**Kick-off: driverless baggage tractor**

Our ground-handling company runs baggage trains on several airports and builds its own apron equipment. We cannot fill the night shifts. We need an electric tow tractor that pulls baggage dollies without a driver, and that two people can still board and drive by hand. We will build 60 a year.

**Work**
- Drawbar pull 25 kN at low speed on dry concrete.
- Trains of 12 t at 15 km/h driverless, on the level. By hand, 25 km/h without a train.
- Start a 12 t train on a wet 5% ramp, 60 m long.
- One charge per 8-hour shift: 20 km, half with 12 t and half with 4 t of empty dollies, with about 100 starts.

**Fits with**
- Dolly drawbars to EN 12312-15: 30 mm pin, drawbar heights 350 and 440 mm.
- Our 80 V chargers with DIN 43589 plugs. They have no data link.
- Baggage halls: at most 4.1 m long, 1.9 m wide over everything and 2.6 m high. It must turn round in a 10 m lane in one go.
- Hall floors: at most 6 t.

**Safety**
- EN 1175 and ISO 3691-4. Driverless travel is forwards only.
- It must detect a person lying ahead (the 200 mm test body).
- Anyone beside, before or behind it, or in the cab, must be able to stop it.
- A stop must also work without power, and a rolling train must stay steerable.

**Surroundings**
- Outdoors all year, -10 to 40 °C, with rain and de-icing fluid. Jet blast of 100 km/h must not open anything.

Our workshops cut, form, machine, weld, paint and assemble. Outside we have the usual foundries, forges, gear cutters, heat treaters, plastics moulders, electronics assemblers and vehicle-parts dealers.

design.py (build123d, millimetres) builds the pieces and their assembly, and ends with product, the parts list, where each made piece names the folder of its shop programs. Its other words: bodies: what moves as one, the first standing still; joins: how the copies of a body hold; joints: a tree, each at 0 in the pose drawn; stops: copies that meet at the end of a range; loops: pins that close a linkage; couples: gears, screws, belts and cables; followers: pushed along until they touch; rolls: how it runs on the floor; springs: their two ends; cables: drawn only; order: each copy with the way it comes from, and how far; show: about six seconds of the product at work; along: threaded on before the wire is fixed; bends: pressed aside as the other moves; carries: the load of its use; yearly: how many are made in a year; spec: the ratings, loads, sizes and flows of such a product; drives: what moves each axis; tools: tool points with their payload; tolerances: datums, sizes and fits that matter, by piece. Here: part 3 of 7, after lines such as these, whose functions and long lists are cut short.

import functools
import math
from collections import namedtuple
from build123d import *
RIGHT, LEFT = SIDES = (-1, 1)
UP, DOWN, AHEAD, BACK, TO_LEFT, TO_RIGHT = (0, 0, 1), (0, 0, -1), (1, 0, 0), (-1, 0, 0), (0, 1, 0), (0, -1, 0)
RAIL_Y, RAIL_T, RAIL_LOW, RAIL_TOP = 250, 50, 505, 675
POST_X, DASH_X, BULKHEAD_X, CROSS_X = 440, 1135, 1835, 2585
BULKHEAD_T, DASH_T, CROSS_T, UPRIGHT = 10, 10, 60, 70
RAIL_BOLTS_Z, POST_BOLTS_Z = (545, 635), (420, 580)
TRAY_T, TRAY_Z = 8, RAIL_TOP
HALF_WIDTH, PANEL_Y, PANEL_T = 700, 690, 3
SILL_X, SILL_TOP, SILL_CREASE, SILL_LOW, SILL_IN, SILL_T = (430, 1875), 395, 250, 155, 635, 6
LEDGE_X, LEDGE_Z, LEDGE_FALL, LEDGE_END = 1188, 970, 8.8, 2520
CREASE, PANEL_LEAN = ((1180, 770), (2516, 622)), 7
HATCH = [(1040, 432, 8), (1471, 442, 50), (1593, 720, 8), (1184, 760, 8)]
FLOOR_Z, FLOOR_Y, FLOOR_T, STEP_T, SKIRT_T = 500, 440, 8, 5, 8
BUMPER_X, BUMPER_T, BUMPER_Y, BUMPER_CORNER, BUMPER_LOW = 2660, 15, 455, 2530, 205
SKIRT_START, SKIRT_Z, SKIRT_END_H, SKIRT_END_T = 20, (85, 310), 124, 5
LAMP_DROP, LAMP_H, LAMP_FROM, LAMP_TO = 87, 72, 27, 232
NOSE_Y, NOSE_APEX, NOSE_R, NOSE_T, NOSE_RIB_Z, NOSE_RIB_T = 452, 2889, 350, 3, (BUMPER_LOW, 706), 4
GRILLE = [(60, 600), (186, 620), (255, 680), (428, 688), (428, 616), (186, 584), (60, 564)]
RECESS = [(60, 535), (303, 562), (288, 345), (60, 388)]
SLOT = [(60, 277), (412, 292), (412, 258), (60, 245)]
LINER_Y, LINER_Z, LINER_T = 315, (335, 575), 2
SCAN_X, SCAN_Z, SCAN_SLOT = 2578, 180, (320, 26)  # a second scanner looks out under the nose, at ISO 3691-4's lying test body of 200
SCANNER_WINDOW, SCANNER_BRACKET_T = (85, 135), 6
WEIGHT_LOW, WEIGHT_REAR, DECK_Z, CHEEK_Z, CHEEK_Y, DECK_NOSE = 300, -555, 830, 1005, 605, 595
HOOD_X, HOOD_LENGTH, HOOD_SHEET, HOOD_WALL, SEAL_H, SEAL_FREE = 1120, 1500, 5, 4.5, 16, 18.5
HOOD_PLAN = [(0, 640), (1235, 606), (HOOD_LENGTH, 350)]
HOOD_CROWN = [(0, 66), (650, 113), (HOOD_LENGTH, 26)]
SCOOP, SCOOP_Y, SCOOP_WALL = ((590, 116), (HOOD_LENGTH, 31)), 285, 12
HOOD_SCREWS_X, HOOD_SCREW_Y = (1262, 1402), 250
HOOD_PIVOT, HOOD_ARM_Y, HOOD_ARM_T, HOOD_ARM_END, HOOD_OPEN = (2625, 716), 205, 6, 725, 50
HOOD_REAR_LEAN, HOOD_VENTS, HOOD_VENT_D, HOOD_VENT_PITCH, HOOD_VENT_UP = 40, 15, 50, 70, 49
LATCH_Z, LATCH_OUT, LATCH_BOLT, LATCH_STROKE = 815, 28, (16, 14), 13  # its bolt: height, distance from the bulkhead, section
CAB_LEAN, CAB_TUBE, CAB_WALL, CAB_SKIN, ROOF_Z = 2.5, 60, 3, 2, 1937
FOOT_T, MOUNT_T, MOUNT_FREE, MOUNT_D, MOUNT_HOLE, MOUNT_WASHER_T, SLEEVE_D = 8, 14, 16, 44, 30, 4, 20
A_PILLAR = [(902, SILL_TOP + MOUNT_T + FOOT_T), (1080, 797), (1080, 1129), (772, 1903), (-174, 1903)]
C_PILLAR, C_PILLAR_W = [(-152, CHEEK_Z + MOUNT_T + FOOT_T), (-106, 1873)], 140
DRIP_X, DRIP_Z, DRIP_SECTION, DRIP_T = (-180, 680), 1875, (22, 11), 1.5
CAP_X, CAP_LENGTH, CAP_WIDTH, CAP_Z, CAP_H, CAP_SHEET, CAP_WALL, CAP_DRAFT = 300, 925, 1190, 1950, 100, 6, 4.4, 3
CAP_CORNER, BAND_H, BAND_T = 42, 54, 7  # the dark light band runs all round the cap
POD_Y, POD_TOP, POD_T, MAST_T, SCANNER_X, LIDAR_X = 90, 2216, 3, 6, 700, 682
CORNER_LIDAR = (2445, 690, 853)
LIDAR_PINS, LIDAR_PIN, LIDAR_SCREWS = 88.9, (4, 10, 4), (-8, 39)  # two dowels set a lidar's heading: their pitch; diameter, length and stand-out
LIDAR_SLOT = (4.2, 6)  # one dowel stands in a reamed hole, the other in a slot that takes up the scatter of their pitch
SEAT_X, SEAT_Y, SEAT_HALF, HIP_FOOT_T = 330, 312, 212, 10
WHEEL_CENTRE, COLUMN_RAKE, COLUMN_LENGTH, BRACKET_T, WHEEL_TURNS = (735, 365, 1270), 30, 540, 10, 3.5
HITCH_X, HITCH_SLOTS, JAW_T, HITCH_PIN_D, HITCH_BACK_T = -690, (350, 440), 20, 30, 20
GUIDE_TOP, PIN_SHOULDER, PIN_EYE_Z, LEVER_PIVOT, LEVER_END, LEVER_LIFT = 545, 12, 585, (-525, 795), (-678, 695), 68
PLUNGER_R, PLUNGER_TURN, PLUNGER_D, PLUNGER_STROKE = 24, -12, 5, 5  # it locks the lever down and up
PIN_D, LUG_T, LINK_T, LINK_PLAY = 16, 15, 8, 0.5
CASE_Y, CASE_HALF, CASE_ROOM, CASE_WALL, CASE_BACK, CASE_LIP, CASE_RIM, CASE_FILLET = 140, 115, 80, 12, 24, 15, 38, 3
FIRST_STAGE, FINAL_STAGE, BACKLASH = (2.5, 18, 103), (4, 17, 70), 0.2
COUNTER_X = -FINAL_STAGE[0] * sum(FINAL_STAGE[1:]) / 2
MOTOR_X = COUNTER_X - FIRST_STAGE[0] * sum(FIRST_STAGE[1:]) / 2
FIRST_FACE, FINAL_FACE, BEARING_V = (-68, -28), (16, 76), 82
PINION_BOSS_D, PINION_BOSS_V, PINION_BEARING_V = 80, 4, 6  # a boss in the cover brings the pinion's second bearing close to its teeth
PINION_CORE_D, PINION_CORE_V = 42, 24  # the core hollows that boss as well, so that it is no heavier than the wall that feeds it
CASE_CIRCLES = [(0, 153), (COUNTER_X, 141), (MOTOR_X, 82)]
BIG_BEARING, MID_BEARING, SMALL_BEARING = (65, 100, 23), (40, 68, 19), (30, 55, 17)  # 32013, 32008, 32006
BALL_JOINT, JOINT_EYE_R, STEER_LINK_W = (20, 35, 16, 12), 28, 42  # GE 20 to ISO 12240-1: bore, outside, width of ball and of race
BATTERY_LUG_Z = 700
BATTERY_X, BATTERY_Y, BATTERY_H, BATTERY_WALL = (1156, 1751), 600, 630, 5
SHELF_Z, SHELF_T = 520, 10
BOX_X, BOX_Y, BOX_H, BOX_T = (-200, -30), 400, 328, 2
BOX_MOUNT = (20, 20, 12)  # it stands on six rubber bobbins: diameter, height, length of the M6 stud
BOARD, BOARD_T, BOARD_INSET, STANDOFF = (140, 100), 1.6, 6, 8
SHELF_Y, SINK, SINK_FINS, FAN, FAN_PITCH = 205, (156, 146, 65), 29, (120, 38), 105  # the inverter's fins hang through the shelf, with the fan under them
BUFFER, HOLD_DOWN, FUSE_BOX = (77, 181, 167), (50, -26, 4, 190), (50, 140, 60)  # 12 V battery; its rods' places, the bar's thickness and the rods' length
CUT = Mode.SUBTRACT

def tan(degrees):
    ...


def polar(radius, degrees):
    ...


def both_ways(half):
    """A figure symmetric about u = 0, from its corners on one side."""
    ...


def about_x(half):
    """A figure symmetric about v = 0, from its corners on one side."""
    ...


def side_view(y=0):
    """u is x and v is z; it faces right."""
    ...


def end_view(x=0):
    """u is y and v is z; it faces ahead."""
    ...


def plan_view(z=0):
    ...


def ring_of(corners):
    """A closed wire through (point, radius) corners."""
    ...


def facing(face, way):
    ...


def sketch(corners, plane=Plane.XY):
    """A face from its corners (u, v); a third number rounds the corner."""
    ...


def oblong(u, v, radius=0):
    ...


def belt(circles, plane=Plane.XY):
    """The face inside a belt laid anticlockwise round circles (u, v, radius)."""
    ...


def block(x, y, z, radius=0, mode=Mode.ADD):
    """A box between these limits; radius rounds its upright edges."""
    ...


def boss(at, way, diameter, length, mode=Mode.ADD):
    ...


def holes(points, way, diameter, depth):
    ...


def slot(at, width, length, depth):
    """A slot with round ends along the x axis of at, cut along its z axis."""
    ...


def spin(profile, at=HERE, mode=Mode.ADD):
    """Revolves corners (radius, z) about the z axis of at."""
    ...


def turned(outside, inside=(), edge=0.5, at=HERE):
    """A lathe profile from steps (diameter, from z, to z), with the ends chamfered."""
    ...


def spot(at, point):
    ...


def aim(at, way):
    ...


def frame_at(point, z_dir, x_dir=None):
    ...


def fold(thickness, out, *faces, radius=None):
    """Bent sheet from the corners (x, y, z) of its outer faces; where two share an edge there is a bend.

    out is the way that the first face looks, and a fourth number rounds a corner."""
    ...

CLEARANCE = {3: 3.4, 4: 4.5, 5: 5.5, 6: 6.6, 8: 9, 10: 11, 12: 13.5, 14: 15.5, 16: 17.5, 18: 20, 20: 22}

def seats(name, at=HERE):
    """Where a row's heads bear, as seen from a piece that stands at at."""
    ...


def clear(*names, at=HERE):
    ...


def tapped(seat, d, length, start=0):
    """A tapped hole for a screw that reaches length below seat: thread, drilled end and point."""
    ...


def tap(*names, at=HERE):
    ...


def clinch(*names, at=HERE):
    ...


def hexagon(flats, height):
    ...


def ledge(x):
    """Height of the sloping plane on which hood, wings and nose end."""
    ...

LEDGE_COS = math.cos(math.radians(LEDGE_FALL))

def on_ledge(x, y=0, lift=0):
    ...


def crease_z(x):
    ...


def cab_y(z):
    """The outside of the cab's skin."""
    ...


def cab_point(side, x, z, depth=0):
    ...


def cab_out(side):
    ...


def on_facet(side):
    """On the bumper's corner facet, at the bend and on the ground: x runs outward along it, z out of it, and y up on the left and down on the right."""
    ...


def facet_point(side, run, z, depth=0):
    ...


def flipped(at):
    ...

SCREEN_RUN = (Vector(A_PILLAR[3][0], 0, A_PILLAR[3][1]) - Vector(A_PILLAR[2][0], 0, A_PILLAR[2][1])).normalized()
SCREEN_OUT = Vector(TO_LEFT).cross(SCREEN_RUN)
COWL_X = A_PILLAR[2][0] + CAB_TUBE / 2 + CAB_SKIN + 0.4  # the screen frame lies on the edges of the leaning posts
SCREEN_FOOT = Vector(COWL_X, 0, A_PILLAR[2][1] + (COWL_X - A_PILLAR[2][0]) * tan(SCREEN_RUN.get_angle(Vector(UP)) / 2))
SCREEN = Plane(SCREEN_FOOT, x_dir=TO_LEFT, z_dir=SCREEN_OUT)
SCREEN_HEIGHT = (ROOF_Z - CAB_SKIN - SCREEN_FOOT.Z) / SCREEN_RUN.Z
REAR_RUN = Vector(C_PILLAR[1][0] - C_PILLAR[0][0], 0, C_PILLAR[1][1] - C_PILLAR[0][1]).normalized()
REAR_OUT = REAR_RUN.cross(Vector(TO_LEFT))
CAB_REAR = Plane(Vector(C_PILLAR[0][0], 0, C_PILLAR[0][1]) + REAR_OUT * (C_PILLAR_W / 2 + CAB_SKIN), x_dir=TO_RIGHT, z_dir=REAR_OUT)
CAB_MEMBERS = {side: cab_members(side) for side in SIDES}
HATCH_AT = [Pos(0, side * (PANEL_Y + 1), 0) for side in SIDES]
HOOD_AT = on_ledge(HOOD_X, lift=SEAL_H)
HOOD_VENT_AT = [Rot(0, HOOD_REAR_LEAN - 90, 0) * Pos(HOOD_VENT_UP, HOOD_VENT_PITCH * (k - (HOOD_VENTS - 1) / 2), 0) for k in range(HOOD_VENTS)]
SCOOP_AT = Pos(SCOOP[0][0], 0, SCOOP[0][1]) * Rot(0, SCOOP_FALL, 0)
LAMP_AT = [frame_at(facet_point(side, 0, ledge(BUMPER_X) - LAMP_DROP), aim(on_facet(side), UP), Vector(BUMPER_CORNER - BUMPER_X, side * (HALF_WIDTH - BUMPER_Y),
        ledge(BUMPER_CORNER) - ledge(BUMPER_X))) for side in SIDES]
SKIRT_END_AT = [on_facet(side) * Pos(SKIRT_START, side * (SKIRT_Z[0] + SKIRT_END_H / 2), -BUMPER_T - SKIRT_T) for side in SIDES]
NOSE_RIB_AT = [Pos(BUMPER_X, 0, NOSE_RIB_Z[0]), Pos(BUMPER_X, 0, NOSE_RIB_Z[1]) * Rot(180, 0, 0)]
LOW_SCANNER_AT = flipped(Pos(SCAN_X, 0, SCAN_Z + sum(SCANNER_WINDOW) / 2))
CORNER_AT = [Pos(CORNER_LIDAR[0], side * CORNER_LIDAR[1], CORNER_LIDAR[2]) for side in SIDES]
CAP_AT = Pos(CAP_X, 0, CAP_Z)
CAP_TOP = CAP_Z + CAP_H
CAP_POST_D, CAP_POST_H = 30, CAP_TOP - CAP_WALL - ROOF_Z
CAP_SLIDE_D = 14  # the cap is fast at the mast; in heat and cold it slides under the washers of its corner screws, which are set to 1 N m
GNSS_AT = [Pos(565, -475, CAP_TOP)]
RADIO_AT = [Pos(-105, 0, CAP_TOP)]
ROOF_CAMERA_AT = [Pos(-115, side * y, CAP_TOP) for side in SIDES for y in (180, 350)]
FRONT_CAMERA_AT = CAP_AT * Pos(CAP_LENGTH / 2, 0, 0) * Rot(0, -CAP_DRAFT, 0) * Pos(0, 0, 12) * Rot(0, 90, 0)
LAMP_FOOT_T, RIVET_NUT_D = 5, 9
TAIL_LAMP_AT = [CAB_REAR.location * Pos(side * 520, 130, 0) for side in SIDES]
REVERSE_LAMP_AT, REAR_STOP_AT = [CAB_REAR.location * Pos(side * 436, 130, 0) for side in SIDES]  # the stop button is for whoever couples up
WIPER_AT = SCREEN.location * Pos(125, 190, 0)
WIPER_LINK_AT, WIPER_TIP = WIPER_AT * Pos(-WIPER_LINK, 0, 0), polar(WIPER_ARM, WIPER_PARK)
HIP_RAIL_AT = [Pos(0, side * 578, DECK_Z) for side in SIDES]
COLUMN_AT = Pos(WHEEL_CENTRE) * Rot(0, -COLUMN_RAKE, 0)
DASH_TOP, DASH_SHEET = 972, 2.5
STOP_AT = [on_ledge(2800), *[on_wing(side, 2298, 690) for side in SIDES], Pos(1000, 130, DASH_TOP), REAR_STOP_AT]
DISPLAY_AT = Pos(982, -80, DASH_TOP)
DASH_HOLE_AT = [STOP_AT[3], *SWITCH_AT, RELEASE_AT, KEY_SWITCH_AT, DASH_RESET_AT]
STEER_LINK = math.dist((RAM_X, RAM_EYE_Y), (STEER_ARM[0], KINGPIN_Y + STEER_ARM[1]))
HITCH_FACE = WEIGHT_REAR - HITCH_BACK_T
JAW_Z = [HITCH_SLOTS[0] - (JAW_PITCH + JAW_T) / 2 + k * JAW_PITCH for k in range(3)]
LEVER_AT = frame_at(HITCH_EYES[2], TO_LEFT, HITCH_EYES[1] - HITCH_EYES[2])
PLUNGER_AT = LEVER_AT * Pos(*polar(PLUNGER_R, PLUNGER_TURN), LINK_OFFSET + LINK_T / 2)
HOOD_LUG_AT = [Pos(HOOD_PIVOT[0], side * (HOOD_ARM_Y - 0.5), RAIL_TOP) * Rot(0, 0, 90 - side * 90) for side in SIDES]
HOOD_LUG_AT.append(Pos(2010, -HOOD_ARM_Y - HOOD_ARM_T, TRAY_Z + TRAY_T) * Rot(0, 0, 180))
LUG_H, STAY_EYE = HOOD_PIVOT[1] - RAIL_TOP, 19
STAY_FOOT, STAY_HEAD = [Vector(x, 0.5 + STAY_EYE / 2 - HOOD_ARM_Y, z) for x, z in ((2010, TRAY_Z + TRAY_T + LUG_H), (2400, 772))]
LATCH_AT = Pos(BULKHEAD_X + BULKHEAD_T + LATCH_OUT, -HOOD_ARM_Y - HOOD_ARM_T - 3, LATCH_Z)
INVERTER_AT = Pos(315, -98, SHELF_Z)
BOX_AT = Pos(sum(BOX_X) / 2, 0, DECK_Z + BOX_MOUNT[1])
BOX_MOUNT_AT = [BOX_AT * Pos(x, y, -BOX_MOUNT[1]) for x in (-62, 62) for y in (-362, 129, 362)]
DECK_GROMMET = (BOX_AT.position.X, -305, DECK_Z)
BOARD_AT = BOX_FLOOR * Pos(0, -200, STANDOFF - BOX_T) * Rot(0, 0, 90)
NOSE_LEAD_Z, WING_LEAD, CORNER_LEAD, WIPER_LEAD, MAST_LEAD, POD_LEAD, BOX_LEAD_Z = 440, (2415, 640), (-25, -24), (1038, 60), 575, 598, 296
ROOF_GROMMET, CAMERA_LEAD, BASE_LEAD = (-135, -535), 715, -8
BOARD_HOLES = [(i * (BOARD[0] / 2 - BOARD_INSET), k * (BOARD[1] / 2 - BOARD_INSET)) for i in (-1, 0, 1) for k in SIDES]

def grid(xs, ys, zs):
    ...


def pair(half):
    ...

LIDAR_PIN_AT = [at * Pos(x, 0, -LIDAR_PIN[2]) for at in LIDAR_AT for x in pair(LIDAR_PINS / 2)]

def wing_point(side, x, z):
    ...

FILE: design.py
def make_cowl_strip(side):
    y, rear, front = side * PANEL_Y, COWL_X + 3, CREASE[0][0] - 4
    crease = [(x, y, crease_z(x)) for x in (front, rear)]
    with BuildPart() as strip:
        fold(PANEL_T, (0, side, 0), [(943, y, SILL_TOP), (1013, y, SILL_TOP), *crease],
             [*crease, *[wing_point(side, x, ledge(x) - 1) for x in (rear, front + 7)]])
    return strip.part


def make_cowl_plate():
    """It carries the wings' ledge on across the rear of the hood, for its seal."""
    rear, front = COWL_X + 3, CREASE[0][0] + 6.7
    outline = about_x([(rear, 659), (front, 659), (front, 608), (DASH_X + DASH_T + 4, 608, 5)])
    with BuildPart() as plate:
        extrude(sketch([((x - rear) / LEDGE_COS, *rest) for x, *rest in outline], Plane(on_ledge(rear))), -PANEL_T)
    return plate.part


def make_hatch():
    with BuildPart() as hatch:
        extrude(sketch(HATCH, side_view()), 1, both=True)
        clear("hatch left", at=HATCH_AT[1])
    return hatch.part


# ---------------------------------------------------------------- bumper and nose
FACET = math.dist((BUMPER_X, BUMPER_Y), (BUMPER_CORNER, HALF_WIDTH))


def make_bumper():
    top = ledge(BUMPER_X) - PANEL_T - 0.5

    def facet(side):
        inner = FACET - 20
        return [tuple(facet_point(side, *p)) for p in ((0, BUMPER_LOW), (FACET, BUMPER_LOW), (FACET, CREASE[1][1]),
                (inner, ledge(facet_point(side, inner, 0).X) - PANEL_T - 0.5), (0, top))]

    with BuildPart() as bumper:
        fold(BUMPER_T, AHEAD, [(BUMPER_X, y, z) for y, z in both_ways([(370, 135), (BUMPER_Y - 40, BUMPER_LOW), (BUMPER_Y, BUMPER_LOW), (BUMPER_Y, top)])],
             *map(facet, SIDES))
        for at in LAMP_AT:
            extrude(sketch(oblong((LAMP_FROM, LAMP_TO), pair(LAMP_H / 2), 10), Plane(at).offset(1)), -BUMPER_T - 2, mode=CUT)
        holes([(BUMPER_X, 0, NOSE_LEAD_Z)], BACK, 40, BUMPER_T)  # leads of scanner and stop button
        clear("rails front", "nose", "skirts")
        extrude(sketch(oblong(pair(SCAN_SLOT[0] / 2), [SCAN_Z + k for k in pair(SCAN_SLOT[1] / 2)], 8), end_view(BUMPER_X)), -BUMPER_T, mode=CUT)
        tap("liner", "lamps", "scanner bracket")
    return bumper.part


def make_skirt_plate(side):
    with BuildPart() as plate:
        extrude(sketch([(run, side * z) for run, z in ((14, BUMPER_LOW), (FACET - 2, BUMPER_LOW), (FACET - 2, 273), (14, 315))]), 2)
        clear("skirts", at=on_facet(side))
    return plate.part


def make_skirt(side):
    """Behind the bumper's corner."""
    with BuildPart() as skirt:
        block((SKIRT_START, FACET - 4), [side * z for z in SKIRT_Z], (-BUMPER_T - SKIRT_T, -BUMPER_T), 3)
        tap("skirts", at=on_facet(side))
        clear("skirt ends", at=on_facet(side))
    return skirt.part


def make_skirt_end():
    """It turns back from a skirt's inner end."""
    def edge(run, depth):
        return [(run, y, -depth) for y in pair(SKIRT_END_H / 2)]

    with BuildPart() as end:
        fold(SKIRT_END_T, UP, edge(0, 0) + edge(48, 0)[::-1], edge(0, 0) + edge(-22, 46)[::-1])
        tap("skirt ends", at=SKIRT_END_AT[0])
    return end.part


def nose_x(y, inset=0):
    """The plan of the nose's straight flanks, inset from their outside."""
    slope = (NOSE_APEX - BUMPER_X - 3) / NOSE_Y
    return NOSE_APEX - slope * abs(y) - inset * math.hypot(1, slope)


def nose_plan(inset, half_width):
    return [(nose_x(half_width, inset), -half_width), (nose_x(0, inset), 0, NOSE_R - inset), (nose_x(half_width, inset), half_width)]


def nose_sheet(inset, thickness, outline, windows=(), half_width=NOSE_Y):
    """A sheet rolled to the nose's plan and cut square to itself; outline is a solid, windows are figures seen from ahead."""
    rim = [edge for edge in sketch(nose_plan(inset, half_width + 1)).edges() if edge.length < 2 * half_width]
    faces = [face for edge in rim for face in (Face.extrude(edge, (0, 0, 1000)) & outline).faces()]
    for window in windows:
        faces = [part for face in faces for part in (face - Solid.extrude(sketch(window, end_view(BUMPER_X)), (300, 0, 0))).faces()]
    skin = Shell([facing(face, AHEAD) for face in faces])
    add(Solid.thicken(skin, -thickness if skin.faces()[0].normal_at().X > 0 else thickness))


def make_nose():
    under = [(x, ledge(x) - PANEL_T - 0.05) for x in (NOSE_APEX, BUMPER_X)]
    with BuildPart() as nose:
        nose_sheet(0, NOSE_T, Solid.extrude(sketch([(BUMPER_X, BUMPER_LOW - 5), (NOSE_APEX, BUMPER_LOW - 5), *under], side_view(NOSE_Y + 2)),
                (0, -2 * NOSE_Y - 4, 0)), map(both_ways, (GRILLE, RECESS, SLOT)))
    return nose.part


def nose_backing(corners):
    nose_sheet(NOSE_T, 1.5, Solid.extrude(sketch(both_ways(corners), end_view(BUMPER_X)), (300, 0, 0)))


def make_grille():
    with BuildPart() as grille:
        nose_backing([(60, 612), (178, 631), (248, 691), (438, 698), (438, 606), (186, 574), (60, 554)])
    return grille.part


def make_slot_backing():
    with BuildPart() as backing:
        nose_backing([(60, 289), (424, 304), (424, 246), (60, 233)])
    return backing.part


def make_nose_top():
    rear = LEDGE_END - 2
    outline = [(rear, -665), (BUMPER_CORNER + 16, -668), *nose_plan(0, NOSE_Y), (BUMPER_CORNER + 16, 668), (rear, 665), (rear, 385), (2572, 332), (2572, -332),
               (rear, -385)]
    with BuildPart() as top:
        extrude(sketch([((x - rear) / LEDGE_COS, *rest) for x, *rest in outline], Plane(on_ledge(rear))), -PANEL_T)
        holes([STOP_AT[0].position], aim(STOP_AT[0], DOWN), 22.5, PANEL_T)  # IEC 60947-5-1
    return top.part


def make_nose_rib():
    half, plan = 410, nose_plan(NOSE_T, 410)
    with BuildPart() as rib:
        fold(NOSE_RIB_T, DOWN, [(0, half, 0), (0, -half, 0), *[(x - BUMPER_X, y, 0, *r) for x, y, *r in plan]],
             [(0, -300, 0), (0, 300, 0), (0, 300, 36, 5), (0, -300, 36, 5)])
        holes([(STOP_AT[0].position.X - BUMPER_X, 0, 0)], UP, 56, NOSE_RIB_T)
        clear("nose", at=NOSE_RIB_AT[0])
    return rib.part


def make_recess_liner():
    (low, top), x, y = LINER_Z, BUMPER_X, LINER_Y
    reach = nose_x(y, 7)
    with BuildPart() as liner:
        fold(LINER_T, BACK, [(x, -y, low), (x, y, low), (x, y, top), (x, -y, top)],
             [(x, y - 6, low), (x, -y + 6, low), *[(u, v, low, *r) for u, v, *r in nose_plan(7, y - 6)]],
             *[[(x, side * y, low + 6), (x, side * y, top), (reach, side * y, top), (reach, side * y, low + 6)] for side in SIDES])
        holes(grid([x], pair(RAIL_Y), RAIL_BOLTS_Z[:1]) + [(x, 0, NOSE_LEAD_Z)], AHEAD, 46, LINER_T)
        clear("liner", "nose scanner")
    return liner.part


def make_scanner_bracket():
    """The low scanner hangs from it head down, behind the bumper's chin"""
    x, y, top = BUMPER_X - BUMPER_T, 92, LOW_SCANNER_AT.position.Z + SCANNER_BRACKET_T
    with BuildPart() as bracket:
        fold(SCANNER_BRACKET_T, UP, [(x, -y, top), (x, y, top), (SCAN_X - 50, y, top, 25), (SCAN_X - 50, -y, top, 25)],
             [(x, -y, top), (x, y, top), (x, y, top - 62, 8), (x, -y, top - 62, 8)])
        clear("low scanner", "scanner bracket")
    return bracket.part


# ---------------------------------------------------------------- hood
@functools.cache
def hood_form(inset):
    """The hood's outside, or what lies inset below it, carried on below its rim."""
    low, (back, peak, nose) = -30, [Vector(u, 0, w) for u, w in HOOD_CROWN]
    crown = Edge.make_three_point_arc(back, peak, nose)
    with BuildPart() as form:
        boss(crown.arc_center + Vector(0, -800, 0), TO_LEFT, 2 * (crown.radius - inset), 1600)
        block((-200, HOOD_LENGTH + 200), pair(790), (low - 50, 200), mode=Mode.INTERSECT)
        rim = [Vector(p) for p in about_x(HOOD_PLAN)]
        for a, b, lean in zip(rim, rim[1:] + rim[:1], (48, 35, 25, 35, 48, HOOD_REAR_LEAN)):
            out = Vector(UP).cross(b - a).normalized() + Vector(0, 0, tan(lean))
            split(bisect_by=Plane(a - out.normalized() * inset, z_dir=out), keep=Keep.BOTTOM)
        fillet([edge for edge in form.edges() if edge.bounding_box().max.Z > low], 45 - inset)
        floor = Plane(SCOOP_AT).offset(-inset)
        foot = SCOOP_Y + inset * tan(SCOOP_WALL / 2)
        extrude(sketch(both_ways([(foot, 0), (foot + 80 / tan(SCOOP_WALL), 80)]), Plane(floor.origin - floor.x_dir * 100, x_dir=TO_LEFT, z_dir=floor.x_dir)),
                HOOD_LENGTH, mode=CUT)
        split(bisect_by=plan_view(low), keep=Keep.TOP)
    return form.part


def make_hood():
    with BuildPart() as hood:
        add(hood_form(0))
        split(bisect_by=Plane.XY, keep=Keep.TOP)
        add(hood_form(HOOD_WALL), mode=CUT)
        clear("hood", at=HOOD_AT)
        holes([spot(at, UP) for at in HOOD_VENT_AT], aim(HOOD_VENT_AT[0], DOWN), HOOD_VENT_D, 2 * HOOD_WALL)
    return hood.part


def make_hood_vent():
    """x runs up the hood's rear face; the slats overlap, and shed rain outward."""
    d, low, high = HOOD_VENT_D - 0.2, -6, 2.5
    with BuildPart() as vent:
        for x in range(-24, 25, 12):
            extrude(sketch([(x + 6, low), (x + 8, low), (x - 6, high), (x - 8, high)], side_view()), d / 2, both=True)
        boss((0, 0, low), UP, d - 2, high - low, Mode.INTERSECT)
        turned([(d, low, 0), (d + 8, 0, high)], [(d - 4, low, high)], 0)
    return vent.part


def make_hood_seal():
    """It is drawn at its free height, into the ledge that squeezes it; its bulb is drawn solid, without the channel that grips the rim"""
    rim = hood_form(0).split(Plane.XY, Keep.TOP).faces().sort_by(Axis.Z)[0]
    with BuildPart() as seal:
        extrude(rim, SEAL_FREE, dir=DOWN)
        extrude(sketch(about_x([(22, HOOD_PLAN[0][1] - 22, 50), (HOOD_PLAN[1][0] - 10, HOOD_PLAN[1][1] - 24, 80),
                                (HOOD_LENGTH - 24, HOOD_PLAN[2][1] - 12, 80)])), -SEAL_FREE, mode=CUT)
    return seal.part

def make_hood_arm(side):
    """A rib under the hood, with a swan neck that clears the nose as it tips forward; the right one ends in the latch's tongue"""
    y, (x, z), (wide, high), latch = side * HOOD_ARM_Y, HOOD_PIVOT, LATCH_BOLT, LATCH_AT.position.X
    rear, waist, front = [spot(HOOD_AT * SCOOP_AT, (u - SCOOP[0][0], 0, -HOOD_WALL)) for u in (HOOD_ARM_END, HOOD_SCREWS_X[0] - 20, HOOD_SCREWS_X[1] + 16)]
    seam = [(p.X, y, p.Z) for p in (rear, front)]
    neck = [(2543, 716, 20), (2556, 694, 6), (x - 35, z - 2), (x + 8, z + 20, 12), (x + 20, z - 8, 12), (2560, 666, 20), (2524, 666, 20), (2490, 748, 30),
            (waist.X, 752, 30), (2200, 845, 100)]
    tongue = [(latch + 30, rear.Z - 60, 20), (latch + 20, LATCH_Z - 24, 6), (rear.X, LATCH_Z - 24, 6)] if side == RIGHT else [(rear.X, rear.Z - 48, 10)]
    with BuildPart() as arm:
        fold(HOOD_ARM_T, (0, -side, 0), [*seam, *[(u, y, v, *r) for u, v, *r in neck + tongue]],
             [*seam, *[(p.X, side * edge, p.Z, 8) for p, edge in ((front, HOOD_SCREW_Y + 22), (waist, HOOD_SCREW_Y + 22), (rear, HOOD_SCREW_Y))]])
        holes([(x, y, z)], (0, side, 0), 10, HOOD_ARM_T)
        if side == RIGHT:
            holes([(STAY_HEAD.X, y, STAY_HEAD.Z)], TO_RIGHT, 10, HOOD_ARM_T)
            extrude(sketch(oblong([latch + k for k in pair(wide / 2 + 4)], (LATCH_Z - high / 2 - 0.2, LATCH_Z + high), 2), side_view(y)), HOOD_ARM_T, mode=CUT)
        tap("hood")
    return arm.part


def make_hood_lug():
    with BuildPart() as lug:
        fold(HOOD_ARM_T, DOWN, [(-20, 0, 0), (20, 0, 0), (20, -74, 0, 6), (-20, -74, 0, 6)], [(-20, 0, 0), (20, 0, 0), (20, 0, LUG_H + 15, 14),
                (-20, 0, LUG_H + 15, 14)])
        holes([(0, 0, LUG_H)], TO_RIGHT, 10, HOOD_ARM_T)
        clear("hood lugs", at=HOOD_LUG_AT[1])
    return lug.part


# ---------------------------------------------------------------- cab
def make_cab_tube(tube, width=CAB_TUBE):
    with BuildPart() as part:
        for inset, mode in ((0, Mode.ADD), (CAB_WALL, CUT)):
            extrude(sketch(oblong(pair(width / 2 - inset), pair(CAB_TUBE / 2 - inset), 6 - inset), end_view(-width)), tube.length + 2 * width, mode=mode)
        for x, cut, keep in zip((0, tube.length), tube.ends, (Keep.TOP, Keep.BOTTOM)):
            split(bisect_by=Plane((x, 0, 0), z_dir=cut * math.copysign(1, cut.X)), keep=keep)
    return part.part


def rivet_nut_holes(at, play=0):
    for seat in seats("side lamps", at):
        holes([seat.position], aim(seat, DOWN), RIVET_NUT_D + play, 20)


def make_cab_post(name, side):
    with BuildPart() as post:
        add(make_cab_tube(CAB_MEMBERS[side][name], C_PILLAR_W if name == "rear post" else CAB_TUBE))
        if name == "roof rail":
            rivet_nut_holes(CAB_MEMBERS[side][name].at)
    return post.part


def make_cab_skin():
    """The ring round the doorway, with the wind guard; the same blank serves both sides."""
    top, run = ROOF_Z - CAB_SKIN - 0.3, 1 / math.cos(math.radians(CAB_LEAN))
    low, rear_low, front = A_PILLAR[0][1] + 1, C_PILLAR[0][1] + 1, COWL_X - CAB_SKIN - 0.4
    outline = [(-243, rear_low), (-186, 1830, 60), (-214, 1905), (-214, top), (front + (top - SCREEN_FOOT.Z) * SCREEN_RUN.X / SCREEN_RUN.Z, top),
               (front, SCREEN_FOOT.Z), (front, 790), (935, low), (858, low),
               (918, 760, 200), (928, 1350, 200), (715, 1868, 110), (-12, 1872, 60), (-62, 1240, 300), (-58, rear_low)]
    with BuildPart() as skin:
        extrude(sketch([(x, (z - SILL_TOP) * run, *r) for x, z, *r in outline]), CAB_SKIN / 2, both=True)
        clear("mirrors", at=CAB_SKIN_AT[0])
        rivet_nut_holes(CAB_SKIN_AT[0], 0.6)
    return skin.part


CAB_SKIN_AT = [frame_at(cab_point(side, 0, SILL_TOP) - cab_out(side) * CAB_SKIN / 2, cab_out(side) * -side, AHEAD) for side in SIDES]


def make_drip_rail():
    """The gutter over a doorway; its inner edge is welded to the skin."""
    def edge(up, out):
        return [(x, up, out) for x in pair((DRIP_X[1] - DRIP_X[0]) / 2)]

    width, lip = DRIP_SECTION
    with BuildPart() as rail:
        fold(DRIP_T, TO_RIGHT, edge(0, 0) + edge(0, width)[::-1], edge(0, width) + edge(lip, width)[::-1])
    return rail.part


def screen_window():
    """The opening for the windscreen, with the wiper's hump in its lower edge."""
    low, high, hump = 150, SCREEN_HEIGHT - 72, 235
    return [(-585, low, 40), (-167, low, 30), (-96, hump, 30), (268, hump, 30), (343, low, 30), (585, low, 40), (555, high, 40), (-555, high, 40)]


def make_screen_frame():
    def edge(point):
        return [(point.X, side * cab_y(point.Z), point.Z) for side in SIDES]

    with BuildPart() as frame:
        fold(CAB_SKIN, AHEAD, edge(SCREEN_FOOT) + edge(SCREEN_FOOT + SCREEN_RUN * SCREEN_HEIGHT)[::-1],
             edge(SCREEN_FOOT) + edge(Vector(COWL_X, 0, DASH_TOP + 4))[::-1])
        extrude(sketch(screen_window(), SCREEN), -CAB_SKIN, mode=CUT)
        holes([WIPER_AT.position, WIPER_LINK_AT.position], -SCREEN_OUT, 22, CAB_SKIN)
        clear("wiper")
    return frame.part


def make_windscreen():
    """It covers the frame's lower band too, with a window for the wiper's spindles and screws."""
    with BuildPart() as glass:
        extrude(sketch(both_ways([(612, 30, 40), (577, SCREEN_HEIGHT - 30, 50)])), 6)
        extrude(sketch(oblong(pair(68), (-48, 24), 20), Plane(SCREEN.location.inverse() * WIPER_AT)), 6, mode=CUT)
    return glass.part


def rear_window(grow):
    return both_ways([(560 + grow, 225 - grow, 50 + grow), (535 + grow, 835 + grow, 50 + grow)])


def make_rear_panel():
    def edge(z, y=None):
        return y or cab_y(z) - CAB_SKIN - 0.2, (z - CAB_REAR.origin.Z) / REAR_RUN.Z

    low = C_PILLAR[0][1] + 2
    with BuildPart() as panel:
        extrude(sketch(both_ways([edge(DECK_Z + 8, CHEEK_Y - 10), edge(low, CHEEK_Y - 10), edge(low), edge(ROOF_Z - CAB_SKIN - 0.2)]), CAB_REAR), -CAB_SKIN)
        extrude(sketch(rear_window(0), CAB_REAR), -CAB_SKIN, mode=CUT)
        clear("tail lamps")
        holes([at.position for at in (*TAIL_LAMP_AT, REVERSE_LAMP_AT)], -REAR_OUT, 12, CAB_SKIN)
        holes([REAR_STOP_AT.position], -REAR_OUT, 22.5, CAB_SKIN)  # IEC 60947-5-1
    return panel.part


def make_rear_window():
    with BuildPart() as glass:
        extrude(sketch(rear_window(18)), 5)
    return glass.part


def make_roof():
    with BuildPart() as roof:
        block((-218, (SCREEN_FOOT + SCREEN_RUN * SCREEN_HEIGHT).X), pair(cab_y(ROOF_Z)), (ROOF_Z - CAB_SKIN, ROOF_Z), 6)
        holes([(*ROOF_GROMMET, ROOF_Z)], DOWN, 48, CAB_SKIN)
        holes([(CAMERA_LEAD, 0, ROOF_Z)], DOWN, 20, CAB_SKIN)
        clear("roof junction")
    return roof.part


def make_cab_foot(length, bolt):
    with BuildPart() as plate:
        block(pair(length / 2), pair(30), (0, FOOT_T), 5)
        holes([(bolt, 0, 0)], UP, MOUNT_HOLE, FOOT_T)
    return plate.part


def make_cab_cushion():
    """It is drawn at its free height; its collar keeps the foot off the sleeve."""
    with BuildPart() as cushion:
        turned([(MOUNT_HOLE, -FOOT_T / 2, 0), (MOUNT_D, 0, MOUNT_FREE)], [(SLEEVE_D, -FOOT_T / 2, MOUNT_FREE)], 1)
    return cushion.part


def make_cap_post():
    with BuildPart() as post:
        boss((0, 0, 0), UP, CAP_POST_D, CAP_POST_H)
        tapped(Pos(0, 0, CAP_POST_H), 8, 16)
    return post.part


@functools.cache
def cap_form(inset):
    low, top, lean = -25, CAP_H - inset, tan(CAP_DRAFT)
    with BuildPart() as form:
        loft([sketch(oblong(pair(CAP_LENGTH / 2 - inset - z * lean), pair(CAP_WIDTH / 2 - inset - z * lean), CAP_CORNER - inset - z * lean), plan_view(z))
              for z in (low, top)], ruled=True)
        fillet(form.faces().sort_by(Axis.Z)[-1].edges(), 14 - inset)
    return form.part


def make_roof_cap():
    with BuildPart() as cap:
        add(cap_form(0))
        split(bisect_by=Plane.XY, keep=Keep.TOP)
        add(cap_form(CAP_WALL), mode=CUT)
        holes([seat.position for seat in seats("cap top", CAP_AT)], DOWN, CAP_SLIDE_D, 2 * CAP_WALL)
        clear("mast posts", "mast", "roof scanner", "gnss", "radio", "roof cameras", "front camera", at=CAP_AT)
        holes([spot(CAP_AT.inverse() * at, (BASE_LEAD, 0, 0)) for at in (*GNSS_AT, *RADIO_AT, *ROOF_CAMERA_AT)], DOWN, 10, 2 * CAP_WALL)  # leads
        holes([spot(CAP_AT.inverse() * FRONT_CAMERA_AT, (0, 0, 1))], aim(FRONT_CAMERA_AT, DOWN), 8, 2 * CAP_WALL)
        holes([(MAST_LEAD - CAP_X, 0, CAP_H)], DOWN, 24, 2 * CAP_WALL)
    return cap.part


def make_band_corner():
    """It closes the band between the ends of two light bars."""
    glue, (low, high) = 0.03, [CAP_H / 2 + k for k in pair(BAND_H / 2)]
    with BuildPart() as corner:
        revolve(sketch([(CAP_CORNER + out - z * tan(CAP_DRAFT), z, *r) for out, z, *r in ((glue, low), (BAND_T, low, 1), (BAND_T, high, 1), (glue, high))],
                       side_view()), Axis.Z, 90)
    return corner.part


def make_mast():
    """The channel inside the sensor pod; its cheeks carry the lidar's seat"""
    y, low, top, rear, front = POD_Y - POD_T, CAP_TOP, POD_TOP - POD_T, 495, 672
    with BuildPart() as mast:
        fold(MAST_T, DOWN, [(rear, -y, low), (front, -y, low), (front + 20, -y + 25, low), (front + 70, -40, low), (front + 70, 40, low),
                            (front + 20, y - 25, low), (front, y, low), (rear, y, low)],
             *[[(rear, side * y, low), (front, side * y, low), (front, side * y, top, 3), (632, side * y, top, 8), (rear, side * y, 2112, 8)]
               for side in SIDES])
        clear("roof scanner", "mast posts")
        holes([(MAST_LEAD, 0, low)], UP, 24, MAST_T)
        tap("mast", "pod right", "pod left")
    return mast.part


def make_pod():
    low, y = CAP_TOP + 1, POD_Y
    (x0, z0), (x1, z1), nose = (318, 2168), (625, POD_TOP), SCANNER_X + POD_Y
    with BuildPart() as pod:
        fold(POD_T, UP, [(x0, -y, z0), (x1, -y, z1), (x1, y, z1), (x0, y, z0)],
             [(x1, 6 - y, z1), (nose, 6 - y, z1, 80), (nose, y - 6, z1, 80), (x1, y - 6, z1)],
             [(x0, 6 - y, z0), (x0, y - 6, z0), (275, y - 6, low), (275, 6 - y, low)],
             *[[(x0, side * y, z0), (x1, side * y, z1), (x1 + 4, side * y, z1 - 5), (682, side * y, z1 - 5), (682, side * y, 2150), (728, side * y, 2080),
                (728, side * y, low), (275, side * y, low)] for side in SIDES])
        clear("pod right", "pod left", "roof lidar")
        holes([LIDAR_PIN_AT[4].position], UP, *LIDAR_PIN[:2])
        slot(LIDAR_PIN_AT[5], *LIDAR_SLOT, LIDAR_PIN[1])
        holes([(POD_LEAD + 0.3, 0, z1 - 8)], (z0 - z1, 0, x1 - x0), 14, 8)
    return pod.part


def make_corner_housing(side):
    """It stands on the wing and carries one lidar above and one scanner below."""
    at = CORNER_AT[side > 0]
    with BuildPart() as housing:
        extrude(sketch([(-122, -72 * side, 10), (60, -72 * side, 25), (95, -30 * side, 25), (95, 40 * side, 25), (50, 75 * side, 25), (-60, 75 * side, 25),
                        (-122, -10 * side, 10)]), -48)
        extrude(sketch([(-42, -66 * side, 6), (57, -66 * side, 20), (89, -28 * side, 20), (89, 38 * side, 20), (48, 69 * side, 20), (-42, 69 * side, 6)],
                       plan_view(-8)), -45, mode=CUT)
        boss((25, 0, -7), DOWN, 70, 15)
        block((-122, -44), (-72 * side, -30 * side), (-40, -100), 8)
        split(bisect_by=Plane(at.inverse() * on_ledge(CORNER_LIDAR[0])), keep=Keep.TOP)
        holes(grid([25], pair(20), [-14]), UP, 19, 14)
        holes([(CORNER_LEAD[0], side * CORNER_LEAD[1], 0)], DOWN, 12, 8)
        holes([seat.position for seat in seats("corners", at)], aim(HOOD_AT, UP), 19, 80)
        holes([(LIDAR_PINS / 2, 0, 0)], DOWN, LIDAR_PIN[0], 60)
        slot(flipped(Pos(-LIDAR_PINS / 2, 0, 0)), *LIDAR_SLOT, LIDAR_PIN[2] + 1)  # blind, so that it ends above the pocket's wall
        clear("corner lidars", "under scanners", "corners", at=at)
    return housing.part


# ---------------------------------------------------------------- driver's place
def make_dash():
    section = [(DASH_X, DASH_TOP - 50), (DASH_X, DASH_TOP), (945, DASH_TOP), (905, 935), (905, 800)]
    slot = [WHEEL_CENTRE[1] + k for k in pair(68)]

    def strip(k, y):
        return [(section[k][0], y[0], section[k][1]), (section[k][0], y[1], section[k][1]), (section[k + 1][0], y[1], section[k + 1][1]),
                (section[k + 1][0], y[0], section[k + 1][1])]

    with BuildPart() as dash:
        fold(DASH_SHEET, UP, strip(1, pair(595)), strip(0, (-595, 270)), strip(2, pair(595)), strip(3, pair(595)))
        block((850, 1015), slot, (700, DASH_TOP + 1), 10, CUT)
        holes([at.position for at in DASH_HOLE_AT], DOWN, 22.5, DASH_SHEET)  # IEC 60947-5-1
        holes([DISPLAY_AT.position, (*WIPER_LEAD, DASH_TOP)], DOWN, 20, DASH_SHEET)
        clear("display")
        clinch("dash")
    return dash.part


def make_column_bracket():
    seat = COLUMN_AT * Pos(0, 0, -COLUMN_LENGTH - BRACKET_T)
    reach = (DASH_X - seat.position.X) / math.cos(math.radians(COLUMN_RAKE))
    root = [tuple(spot(seat, (reach, y, 0))) for y in pair(70)]
    with BuildPart() as bracket:
        fold(BRACKET_T, aim(seat, DOWN), [*root, *[(*spot(seat, (-70, y, 0)), 15) for y in pair(-70)]], [*root, *[(DASH_X, p[1], 962, 8) for p in root[::-1]]])
        holes([seat.position], aim(seat, UP), 40, BRACKET_T)
        clear("column")
        tap("column bracket")
    return bracket.part


def make_column_cover():
    def sections(inset, stations):
        return [sketch(oblong((inset - 48, front - inset), pair(half - inset), 24 - inset), plan_view(z)) for z, front, half in stations]

    with BuildPart() as cover:
        loft(sections(0, ((-105, 45, 52), (-230, 68, 60), (-400, 70, 62))), ruled=True)
        loft(sections(4, ((-109, 45, 52), (-230, 68, 60), (-401, 70, 62))), ruled=True, mode=CUT)
        holes([(0, 0, -104)], DOWN, 46, 6)
        clear("column cover", at=COLUMN_AT)
    return cover.part


HIP_RAIL, HIP_TUBE, HIP_BEND = [(410, HIP_FOOT_T), (410, 85), (305, 300), (30, 318), (30, HIP_FOOT_T)], (25, 2), 60


def make_hip_rail():
    path = [edge for edge in ring_of([(Vector(x, 0, z), HIP_BEND * (0 < k < len(HIP_RAIL) - 1)) for k,
            (x, z) in enumerate(HIP_RAIL)]).edges() if edge.bounding_box().max.Z > HIP_RAIL[0][1] + 1]
    start = Plane((HIP_RAIL[0][0], 0, HIP_RAIL[0][1]))
    with BuildPart() as rail:
        sweep(Face(Wire.make_circle(HIP_TUBE[0] / 2, start), [Wire.make_circle(HIP_TUBE[0] / 2 - HIP_TUBE[1], start)]), Wire(path))
    return rail.part


def make_hip_rail_foot():
    with BuildPart() as foot:
        block((-35, 475), pair(20), (0, HIP_FOOT_T), 8)
        clear("hip rails", at=HIP_RAIL_AT[1])
        holes([(HIP_RAIL[0][0], 0, 0)], UP, 10, HIP_FOOT_T)  # vents the tube
    return foot.part


# ---------------------------------------------------------------- hitch
def make_hitch_back():
    with BuildPart() as back:
        extrude(sketch(oblong(pair(155), (JAW_Z[0] - 12, 590), 15), end_view(HITCH_FACE)), HITCH_BACK_T)
        clear("hitch")
    return back.part


def make_jaw(lip=False):
    """The lowest one is longer and turned down, to lead the drawbar in."""
    root = HITCH_FACE - HITCH_X
    with BuildPart() as jaw:
        if lip:
            fold(JAW_T, UP, [(root, -100, JAW_T), (root, 100, JAW_T), (-48, 62, JAW_T), (-48, -62, JAW_T)],
                 [(-48, -62, JAW_T), (-48, 62, JAW_T), (-125, 40, JAW_T - 28, 20), (-125, -40, JAW_T - 28, 20)], radius=35)
        else:
            extrude(sketch(about_x([(root, 100), (-62, 45, 40)])), JAW_T)
        holes([(0, 0, 0)], UP, HITCH_PIN_D + 1, JAW_T)
    return jaw.part


def make_pin_guide():
    high = GUIDE_TOP - JAW_Z[2] - JAW_T
    with BuildPart() as guide:
        turned([(55, 0, high)], [(HITCH_PIN_D + 0.3, 0, high)], 1)
    return guide.part


def make_hitch_pin():
    tip, head = JAW_Z[0] - 20 - GUIDE_TOP, PIN_EYE_Z - GUIDE_TOP
    with BuildPart() as pin:
        spin([(0, tip), (9, tip), (HITCH_PIN_D / 2, tip + 16), (HITCH_PIN_D / 2, 0), (21, 0), (21, head + 17), (20, head + 18), (0, head + 18)])
        for side in SIDES:
            block(pair(25), (side * LUG_T / 2, side * 25), (PIN_SHOULDER, head + 18), mode=CUT)
        holes([(0, -25, head)], TO_LEFT, PIN_D, 50)
    return pin.part


def make_lever_lug():
    """Two of them carry the release lever; they stand against the back plate."""
    (x, z), face = LEVER_PIVOT, HITCH_FACE
    with BuildPart() as lug:
        extrude(sketch([(face, 530), (face - 30, 545, 8), (face - 30, 680, 40), (x - 24, z + 24, 18), (x + 24, z + 24, 18), (x + 30, z - 62, 10),
                        (WEIGHT_REAR - 2, 650, 20), (WEIGHT_REAR - 2, 590), (face, 590)], side_view()), LINK_T / 2, both=True)
        holes([(x, -LINK_T, z)], TO_LEFT, PIN_D, 2 * LINK_T)
        holes([PLUNGER_AT.position], TO_RIGHT, 8, 50)
    return lug.part


LEVER_LENGTH = math.dist(LEVER_PIVOT, LEVER_END)
HANDLE_X, HANDLE_H, HANDLE_D, LEVER_BACK, LEVER_BELLY, LEVER_TAIL = (55, 165), 65, 12, 30, 20, 60
LEVER_STOP_AT = LEVER_AT * Rot(0, 0, LEVER_LIFT) * Pos(-32, -LEVER_BELLY - HANDLE_D / 2, 0)


def make_lever():
    with BuildPart() as lever:
        extrude(sketch([(-LEVER_TAIL, -LEVER_BELLY, 10), (LEVER_LENGTH + 20, -LEVER_BELLY, 19), (LEVER_LENGTH + 20, LEVER_BACK, 19), (-12, LEVER_BACK, 25),
                        (-LEVER_TAIL, 0, 10)]), LUG_T / 2, both=True)
        boss((0, 0, -LUG_T / 2), UP, 2 * (PLUNGER_R + 9), LUG_T)
        holes(grid((0, LEVER_LENGTH), [0], [-LUG_T]), UP, PIN_D, 2 * LUG_T)
        holes([(*polar(PLUNGER_R, PLUNGER_TURN - turn), -LUG_T) for turn in (0, LEVER_LIFT)], UP, PLUNGER_D + 0.6, 2 * LUG_T)
    return lever.part


def make_plunger_body():
    with BuildPart() as body:
        hexagon(10, 12)
        boss((0, 0, 0), DOWN, 8, LINK_T)
        holes([(0, 0, 12)], DOWN, PLUNGER_D + 0.05, 12 + LINK_T)
        holes([(0, 0, 2)], UP, 7.05, PLUNGER_STROKE + 2)
    return body.part


def make_plunger_pin():
    with BuildPart() as pin:
        turned([(PLUNGER_D, -LINK_T - PLUNGER_STROKE, 2), (7, 2, 4), (PLUNGER_D, 4, 12), (11, 12, 22), (21, 22, 29)])
    return pin.part


def make_lever_stop():
    """Between the lugs; the lever's tail meets it when the pin is clear of both slots."""
    with BuildPart() as stop:
        turned([(HANDLE_D, *pair(LUG_T / 2 + LINK_PLAY))], edge=0)
    return stop.part


def make_lever_handle():
    corners = [(HANDLE_X[0], 0, 0), (HANDLE_X[0], HANDLE_H, 24), (HANDLE_X[1], HANDLE_H, 24), (HANDLE_X[1], 0, 0)]
    path = [edge for edge in ring_of([(Vector(x, y), r) for x, y, r in corners]).edges() if edge.bounding_box().max.Y > 1]
    with BuildPart() as handle:
        sweep(Face(Wire.make_circle(HANDLE_D / 2, Plane((HANDLE_X[0], 0, 0), z_dir=TO_LEFT))), Wire(path))
    return handle.part


def make_link(length, width=36, hole=PIN_D):
    with BuildPart() as link:
        extrude(belt([(0, 0, width / 2), (length, 0, width / 2)]), LINK_T / 2, both=True)
        holes(grid((0, length), [0], [-LINK_T]), UP, hole, 2 * LINK_T)
    return link.part


def make_steering_link():
    return make_link(STEER_LINK, STEER_LINK_W, BALL_JOINT[0])


CLIPS = {16: (12, 23, 1.3), 10: (8, 16, 1)}  # DIN 6799 by the pin's size: groove, outside, thickness


def make_pin(d, grip):
    groove, _, clip = CLIPS[d]
    neck = -grip - 0.3
    with BuildPart() as pin:
        turned([(d - 0.06, neck - clip - 4, neck - clip - 0.05), (groove, neck - clip - 0.05, neck), (d - 0.06, neck, 0), (d + 6, 0, 4)])
    return pin.part


def make_clip(d):
    groove, outside, thickness = CLIPS[d]
    with BuildPart() as clip:
        turned([(outside, 0, thickness)], [(groove, 0, thickness)], 0)
        extrude(sketch(about_x([(0, 0.42 * groove), (0.3 * groove, 0.42 * groove), (outside, 0.75 * groove)])), thickness, mode=CUT)
    return clip.part


def clip_at(places, d, grip):
    return [at * Pos(0, 0, -grip - 0.325 - CLIPS[d][2]) for at in places]


# ---------------------------------------------------------------- battery tray, shelf and control box
BATTERY_HALF = (BATTERY_X[1] - BATTERY_X[0]) / 2


def make_battery_tray():
    x, y = BATTERY_HALF - BATTERY_WALL, BATTERY_Y
    with BuildPart() as tray:
        fold(BATTERY_WALL, DOWN, [(-x, -y, 0), (x, -y, 0), (x, y, 0), (-x, y, 0)],
             *[[(-x, side * y, 0), (x, side * y, 0), (x, side * y, BATTERY_H), (-x, side * y, BATTERY_H)] for side in SIDES])
        holes(grid(pair(180), [-y], [BATTERY_H - 26]), TO_LEFT, 24, 2 * y)  # for the crane's hooks
    return tray.part


def make_battery_wall():
    with BuildPart() as wall:
        extrude(sketch(both_ways([(BATTERY_Y, 0, 2.25 * BATTERY_WALL), (BATTERY_Y, BATTERY_H)]), end_view()), BATTERY_WALL / 2, both=True)
    return wall.part


def make_battery_lug():
    with BuildPart() as lug:
        extrude(sketch(about_x([(BATTERY_X[1], 45), (BULKHEAD_X - 10, 28, 10)]), plan_view(BATTERY_LUG_Z)), 6)
        clear("battery", at=Pos(0, RAIL_Y, 0))
    return lug.part


def make_shelf():
    rear, y, low = 205, SHELF_Y, SHELF_Z - 75
    with BuildPart() as shelf:
        fold(SHELF_T, UP, [(rear, -y, SHELF_Z, 10), (POST_X, -y, SHELF_Z), (POST_X, y, SHELF_Z), (rear, y, SHELF_Z, 10)],
             [(POST_X, -y, SHELF_Z), (POST_X, y, SHELF_Z), (POST_X, y, low, 10), (POST_X, -y, low, 10)])
        extrude(sketch(oblong(pair(SINK[0] / 2 + 2), pair(SINK[1] / 2 + 2), 3), Plane(INVERTER_AT)), -SHELF_T, mode=CUT)
        clear("inverter", "contactor")
        tap("shelf")
    return shelf.part


def make_battery_nest():
    """The 12 V battery stands in its window, between the hold-down rods."""
    x, y = BUFFER[0] / 2 + 0.5, BUFFER[1] / 2 + 0.5
    with BuildPart() as nest:
        block(pair(x + 6), pair(y + 10), (0, TRAY_T), 6)
        block(pair(x), pair(y), (0, TRAY_T), 3, CUT)
    return nest.part


def make_hold_down():
    """A bar across the 12 V battery."""
    with BuildPart() as bar:
        block(pair(HOLD_DOWN[0] + 12), pair(15), (0, HOLD_DOWN[2]), 5)
        holes(grid(pair(HOLD_DOWN[0]), [0], [0]), UP, CLEARANCE[6], HOLD_DOWN[2])
    return bar.part


BOX_HALF = (BOX_X[1] - BOX_X[0]) / 2


def make_box():
    """Floor and ends of the control box; the back is welded on, and the lid brings the front."""
    x, y, lip = BOX_HALF - BOX_T, BOX_Y, 26
    with BuildPart() as box:
        fold(BOX_T, DOWN, [(-x, -y, 0), (x, -y, 0), (x, y, 0), (-x, y, 0)],
             *[[(-x, side * y, 0), (x, side * y, 0), (x, side * y, BOX_H), (-x, side * y, BOX_H)] for side in SIDES],
             *[[(-x, side * y, BOX_H), (x, side * y, BOX_H), (x, side * (y - lip), BOX_H), (-x, side * (y - lip), BOX_H)] for side in SIDES])
        for z in range(138, 268, 25):
            extrude(sketch(oblong(pair(50), (z, z + 8), 3.5), side_view(y)), 2 * y, mode=CUT)  # vents
        holes([(0, -y, BOX_LEAD_Z)], TO_LEFT, 36, 2 * y)
        holes([(0, DECK_GROMMET[1], 0)], UP, 48, BOX_T)
        holes([spot(BOX_AT.inverse() * BOARD_AT, (u, v, -STANDOFF)) for u, v in BOARD_HOLES], UP, 4.2, BOX_T)
        clear("box", "box units", at=BOX_AT)
        clinch("box lid", at=BOX_AT)
    return box.part


def make_box_lid():
    x, y, top = BOX_HALF + 3, BOX_Y, BOX_H + BOX_T
    with BuildPart() as lid:
        fold(BOX_T, UP, [(-x, -y, top), (x, -y, top), (x, y, top), (-x, y, top)], [(x, -y, top), (x, y, top), (x, y, 2), (x, -y, 2)])
        clear("box lid", at=BOX_AT)
    return lid.part


def make_box_back():
    with BuildPart() as back:
        extrude(sketch(oblong(pair(BOX_Y), (0, BOX_H), 4), end_view(-BOX_HALF)), BOX_T)
    return back.part


def make_box_mount():
    """Only rubber joins its stud below to its nut above."""
    d, high, stud_length = BOX_MOUNT
    with BuildPart() as mount:
        turned([(6, -stud_length, 0), (d, 0, high)])
        tap("box", at=BOX_MOUNT_AT[0])
    return mount.part


def make_board():
    with BuildPart() as board:
        block(pair(BOARD[0] / 2), pair(BOARD[1] / 2), (0, BOARD_T))
        holes([(u, v, 0) for u, v in BOARD_HOLES], UP, 3.2, BOARD_T)
    return board.part


# ---------------------------------------------------------------- rear axle
def case_outline(grow, z):
    return belt([(x, 0, r + grow) for x, r in (*CASE_CIRCLES, CASE_CIRCLES[1])], plan_view(z))


def cone(x, diameter, low, high, mode=Mode.ADD):
    """A cast boss, with draft."""
    spin([(0, low), (diameter / 2 + abs(high - low) * tan(4), low), (diameter / 2, high), (0, high)], Pos(x, 0, 0), mode)


def case_room(side, stock):
    with BuildPart() as room:
        loft([case_outline(stock * tan(2), -side * stock), case_outline(-CASE_ROOM * tan(2), side * CASE_ROOM)], ruled=True)
        if side == LEFT:
            cone(MOTOR_X, PINION_BOSS_D, CASE_ROOM + 1, PINION_BOSS_V, CUT)
        fillet(room.faces().sort_by(Axis.Z)[-(side > 0)].edges(), CASE_FILLET)
        if side == LEFT:
            spin([(0, 0), (PINION_CORE_D / 2, 0), (PINION_CORE_D / 2 - PINION_CORE_V * tan(2), PINION_CORE_V, CASE_FILLET), (0, PINION_CORE_V)], Pos(MOTOR_X, 0, 0))
    return room.part


@functools.cache
def case_casting(side, stock=0):
    """Half of the gear case as cast; side RIGHT carries the motor."""
    lean, back = tan(2), CASE_ROOM + CASE_BACK
    with BuildPart() as casting:
        loft([case_outline(CASE_RIM + stock * lean, -side * stock), case_outline(CASE_RIM - CASE_LIP * lean, side * CASE_LIP)], ruled=True)
        loft([case_outline(CASE_WALL, side), case_outline(CASE_WALL - back * lean, side * back)], ruled=True)
        cone(0, 172, side * (back - 2), side * (CASE_HALF + stock))
        cone(COUNTER_X, 100, side * (back - 2), side * (CASE_HALF - 2))
        if side == RIGHT:
            cone(MOTOR_X, 170, side * (back - 2), side * (CASE_HALF + stock))
        for z in (CASE_LIP, back):  # the foot of the wall, and of the bosses
            fillet([edge for face in casting.faces().filter_by(Axis.Z) if abs(face.center().Z - side * z) < 0.01 for wire in face.inner_wires()
                    for edge in wire.edges()], CASE_FILLET)
        add(case_room(side, stock), mode=CUT)
        if side == LEFT:  # the pinion's boss is hollow from outside
            spin([(0, 42), (25, 42, 8), (30, back + 1), (0, back + 1)], Pos(MOTOR_X, 0, 0), CUT)
    return casting.part


COUNTER_RELIEF = (58, BEARING_V + MID_BEARING[2] + 3)
PLUG_FACE_D, PLUG_FACE_DEPTH = 28, 2  # plugs and pickups seal on spot faces, which also set the pickups' gap
PLUG_SEAT = CASE_ROOM + CASE_BACK - PLUG_FACE_DEPTH
# In the cover: drain, level and breather. The oil stands 8 above the floor of the spindles' bores, and runs along the half shafts into the hubs.
OIL_PLUGS = [(u, v, PLUG_SEAT) for u, v in ((-30, 128), (-262, 8), (-90, -105))]
# Two pickups look at the ends of the final gear's teeth, across this gap.
PICKUPS, PICKUP_GAP = [(*polar(FINAL_STAGE[0] * FINAL_STAGE[2] / 2, turn), PLUG_SEAT) for turn in (-112, -149)], 1
PICKUP_REACH = PLUG_SEAT - FINAL_FACE[1] - PICKUP_GAP

CupSeat = namedtuple("CupSeat", "x d mouth floor relief end")
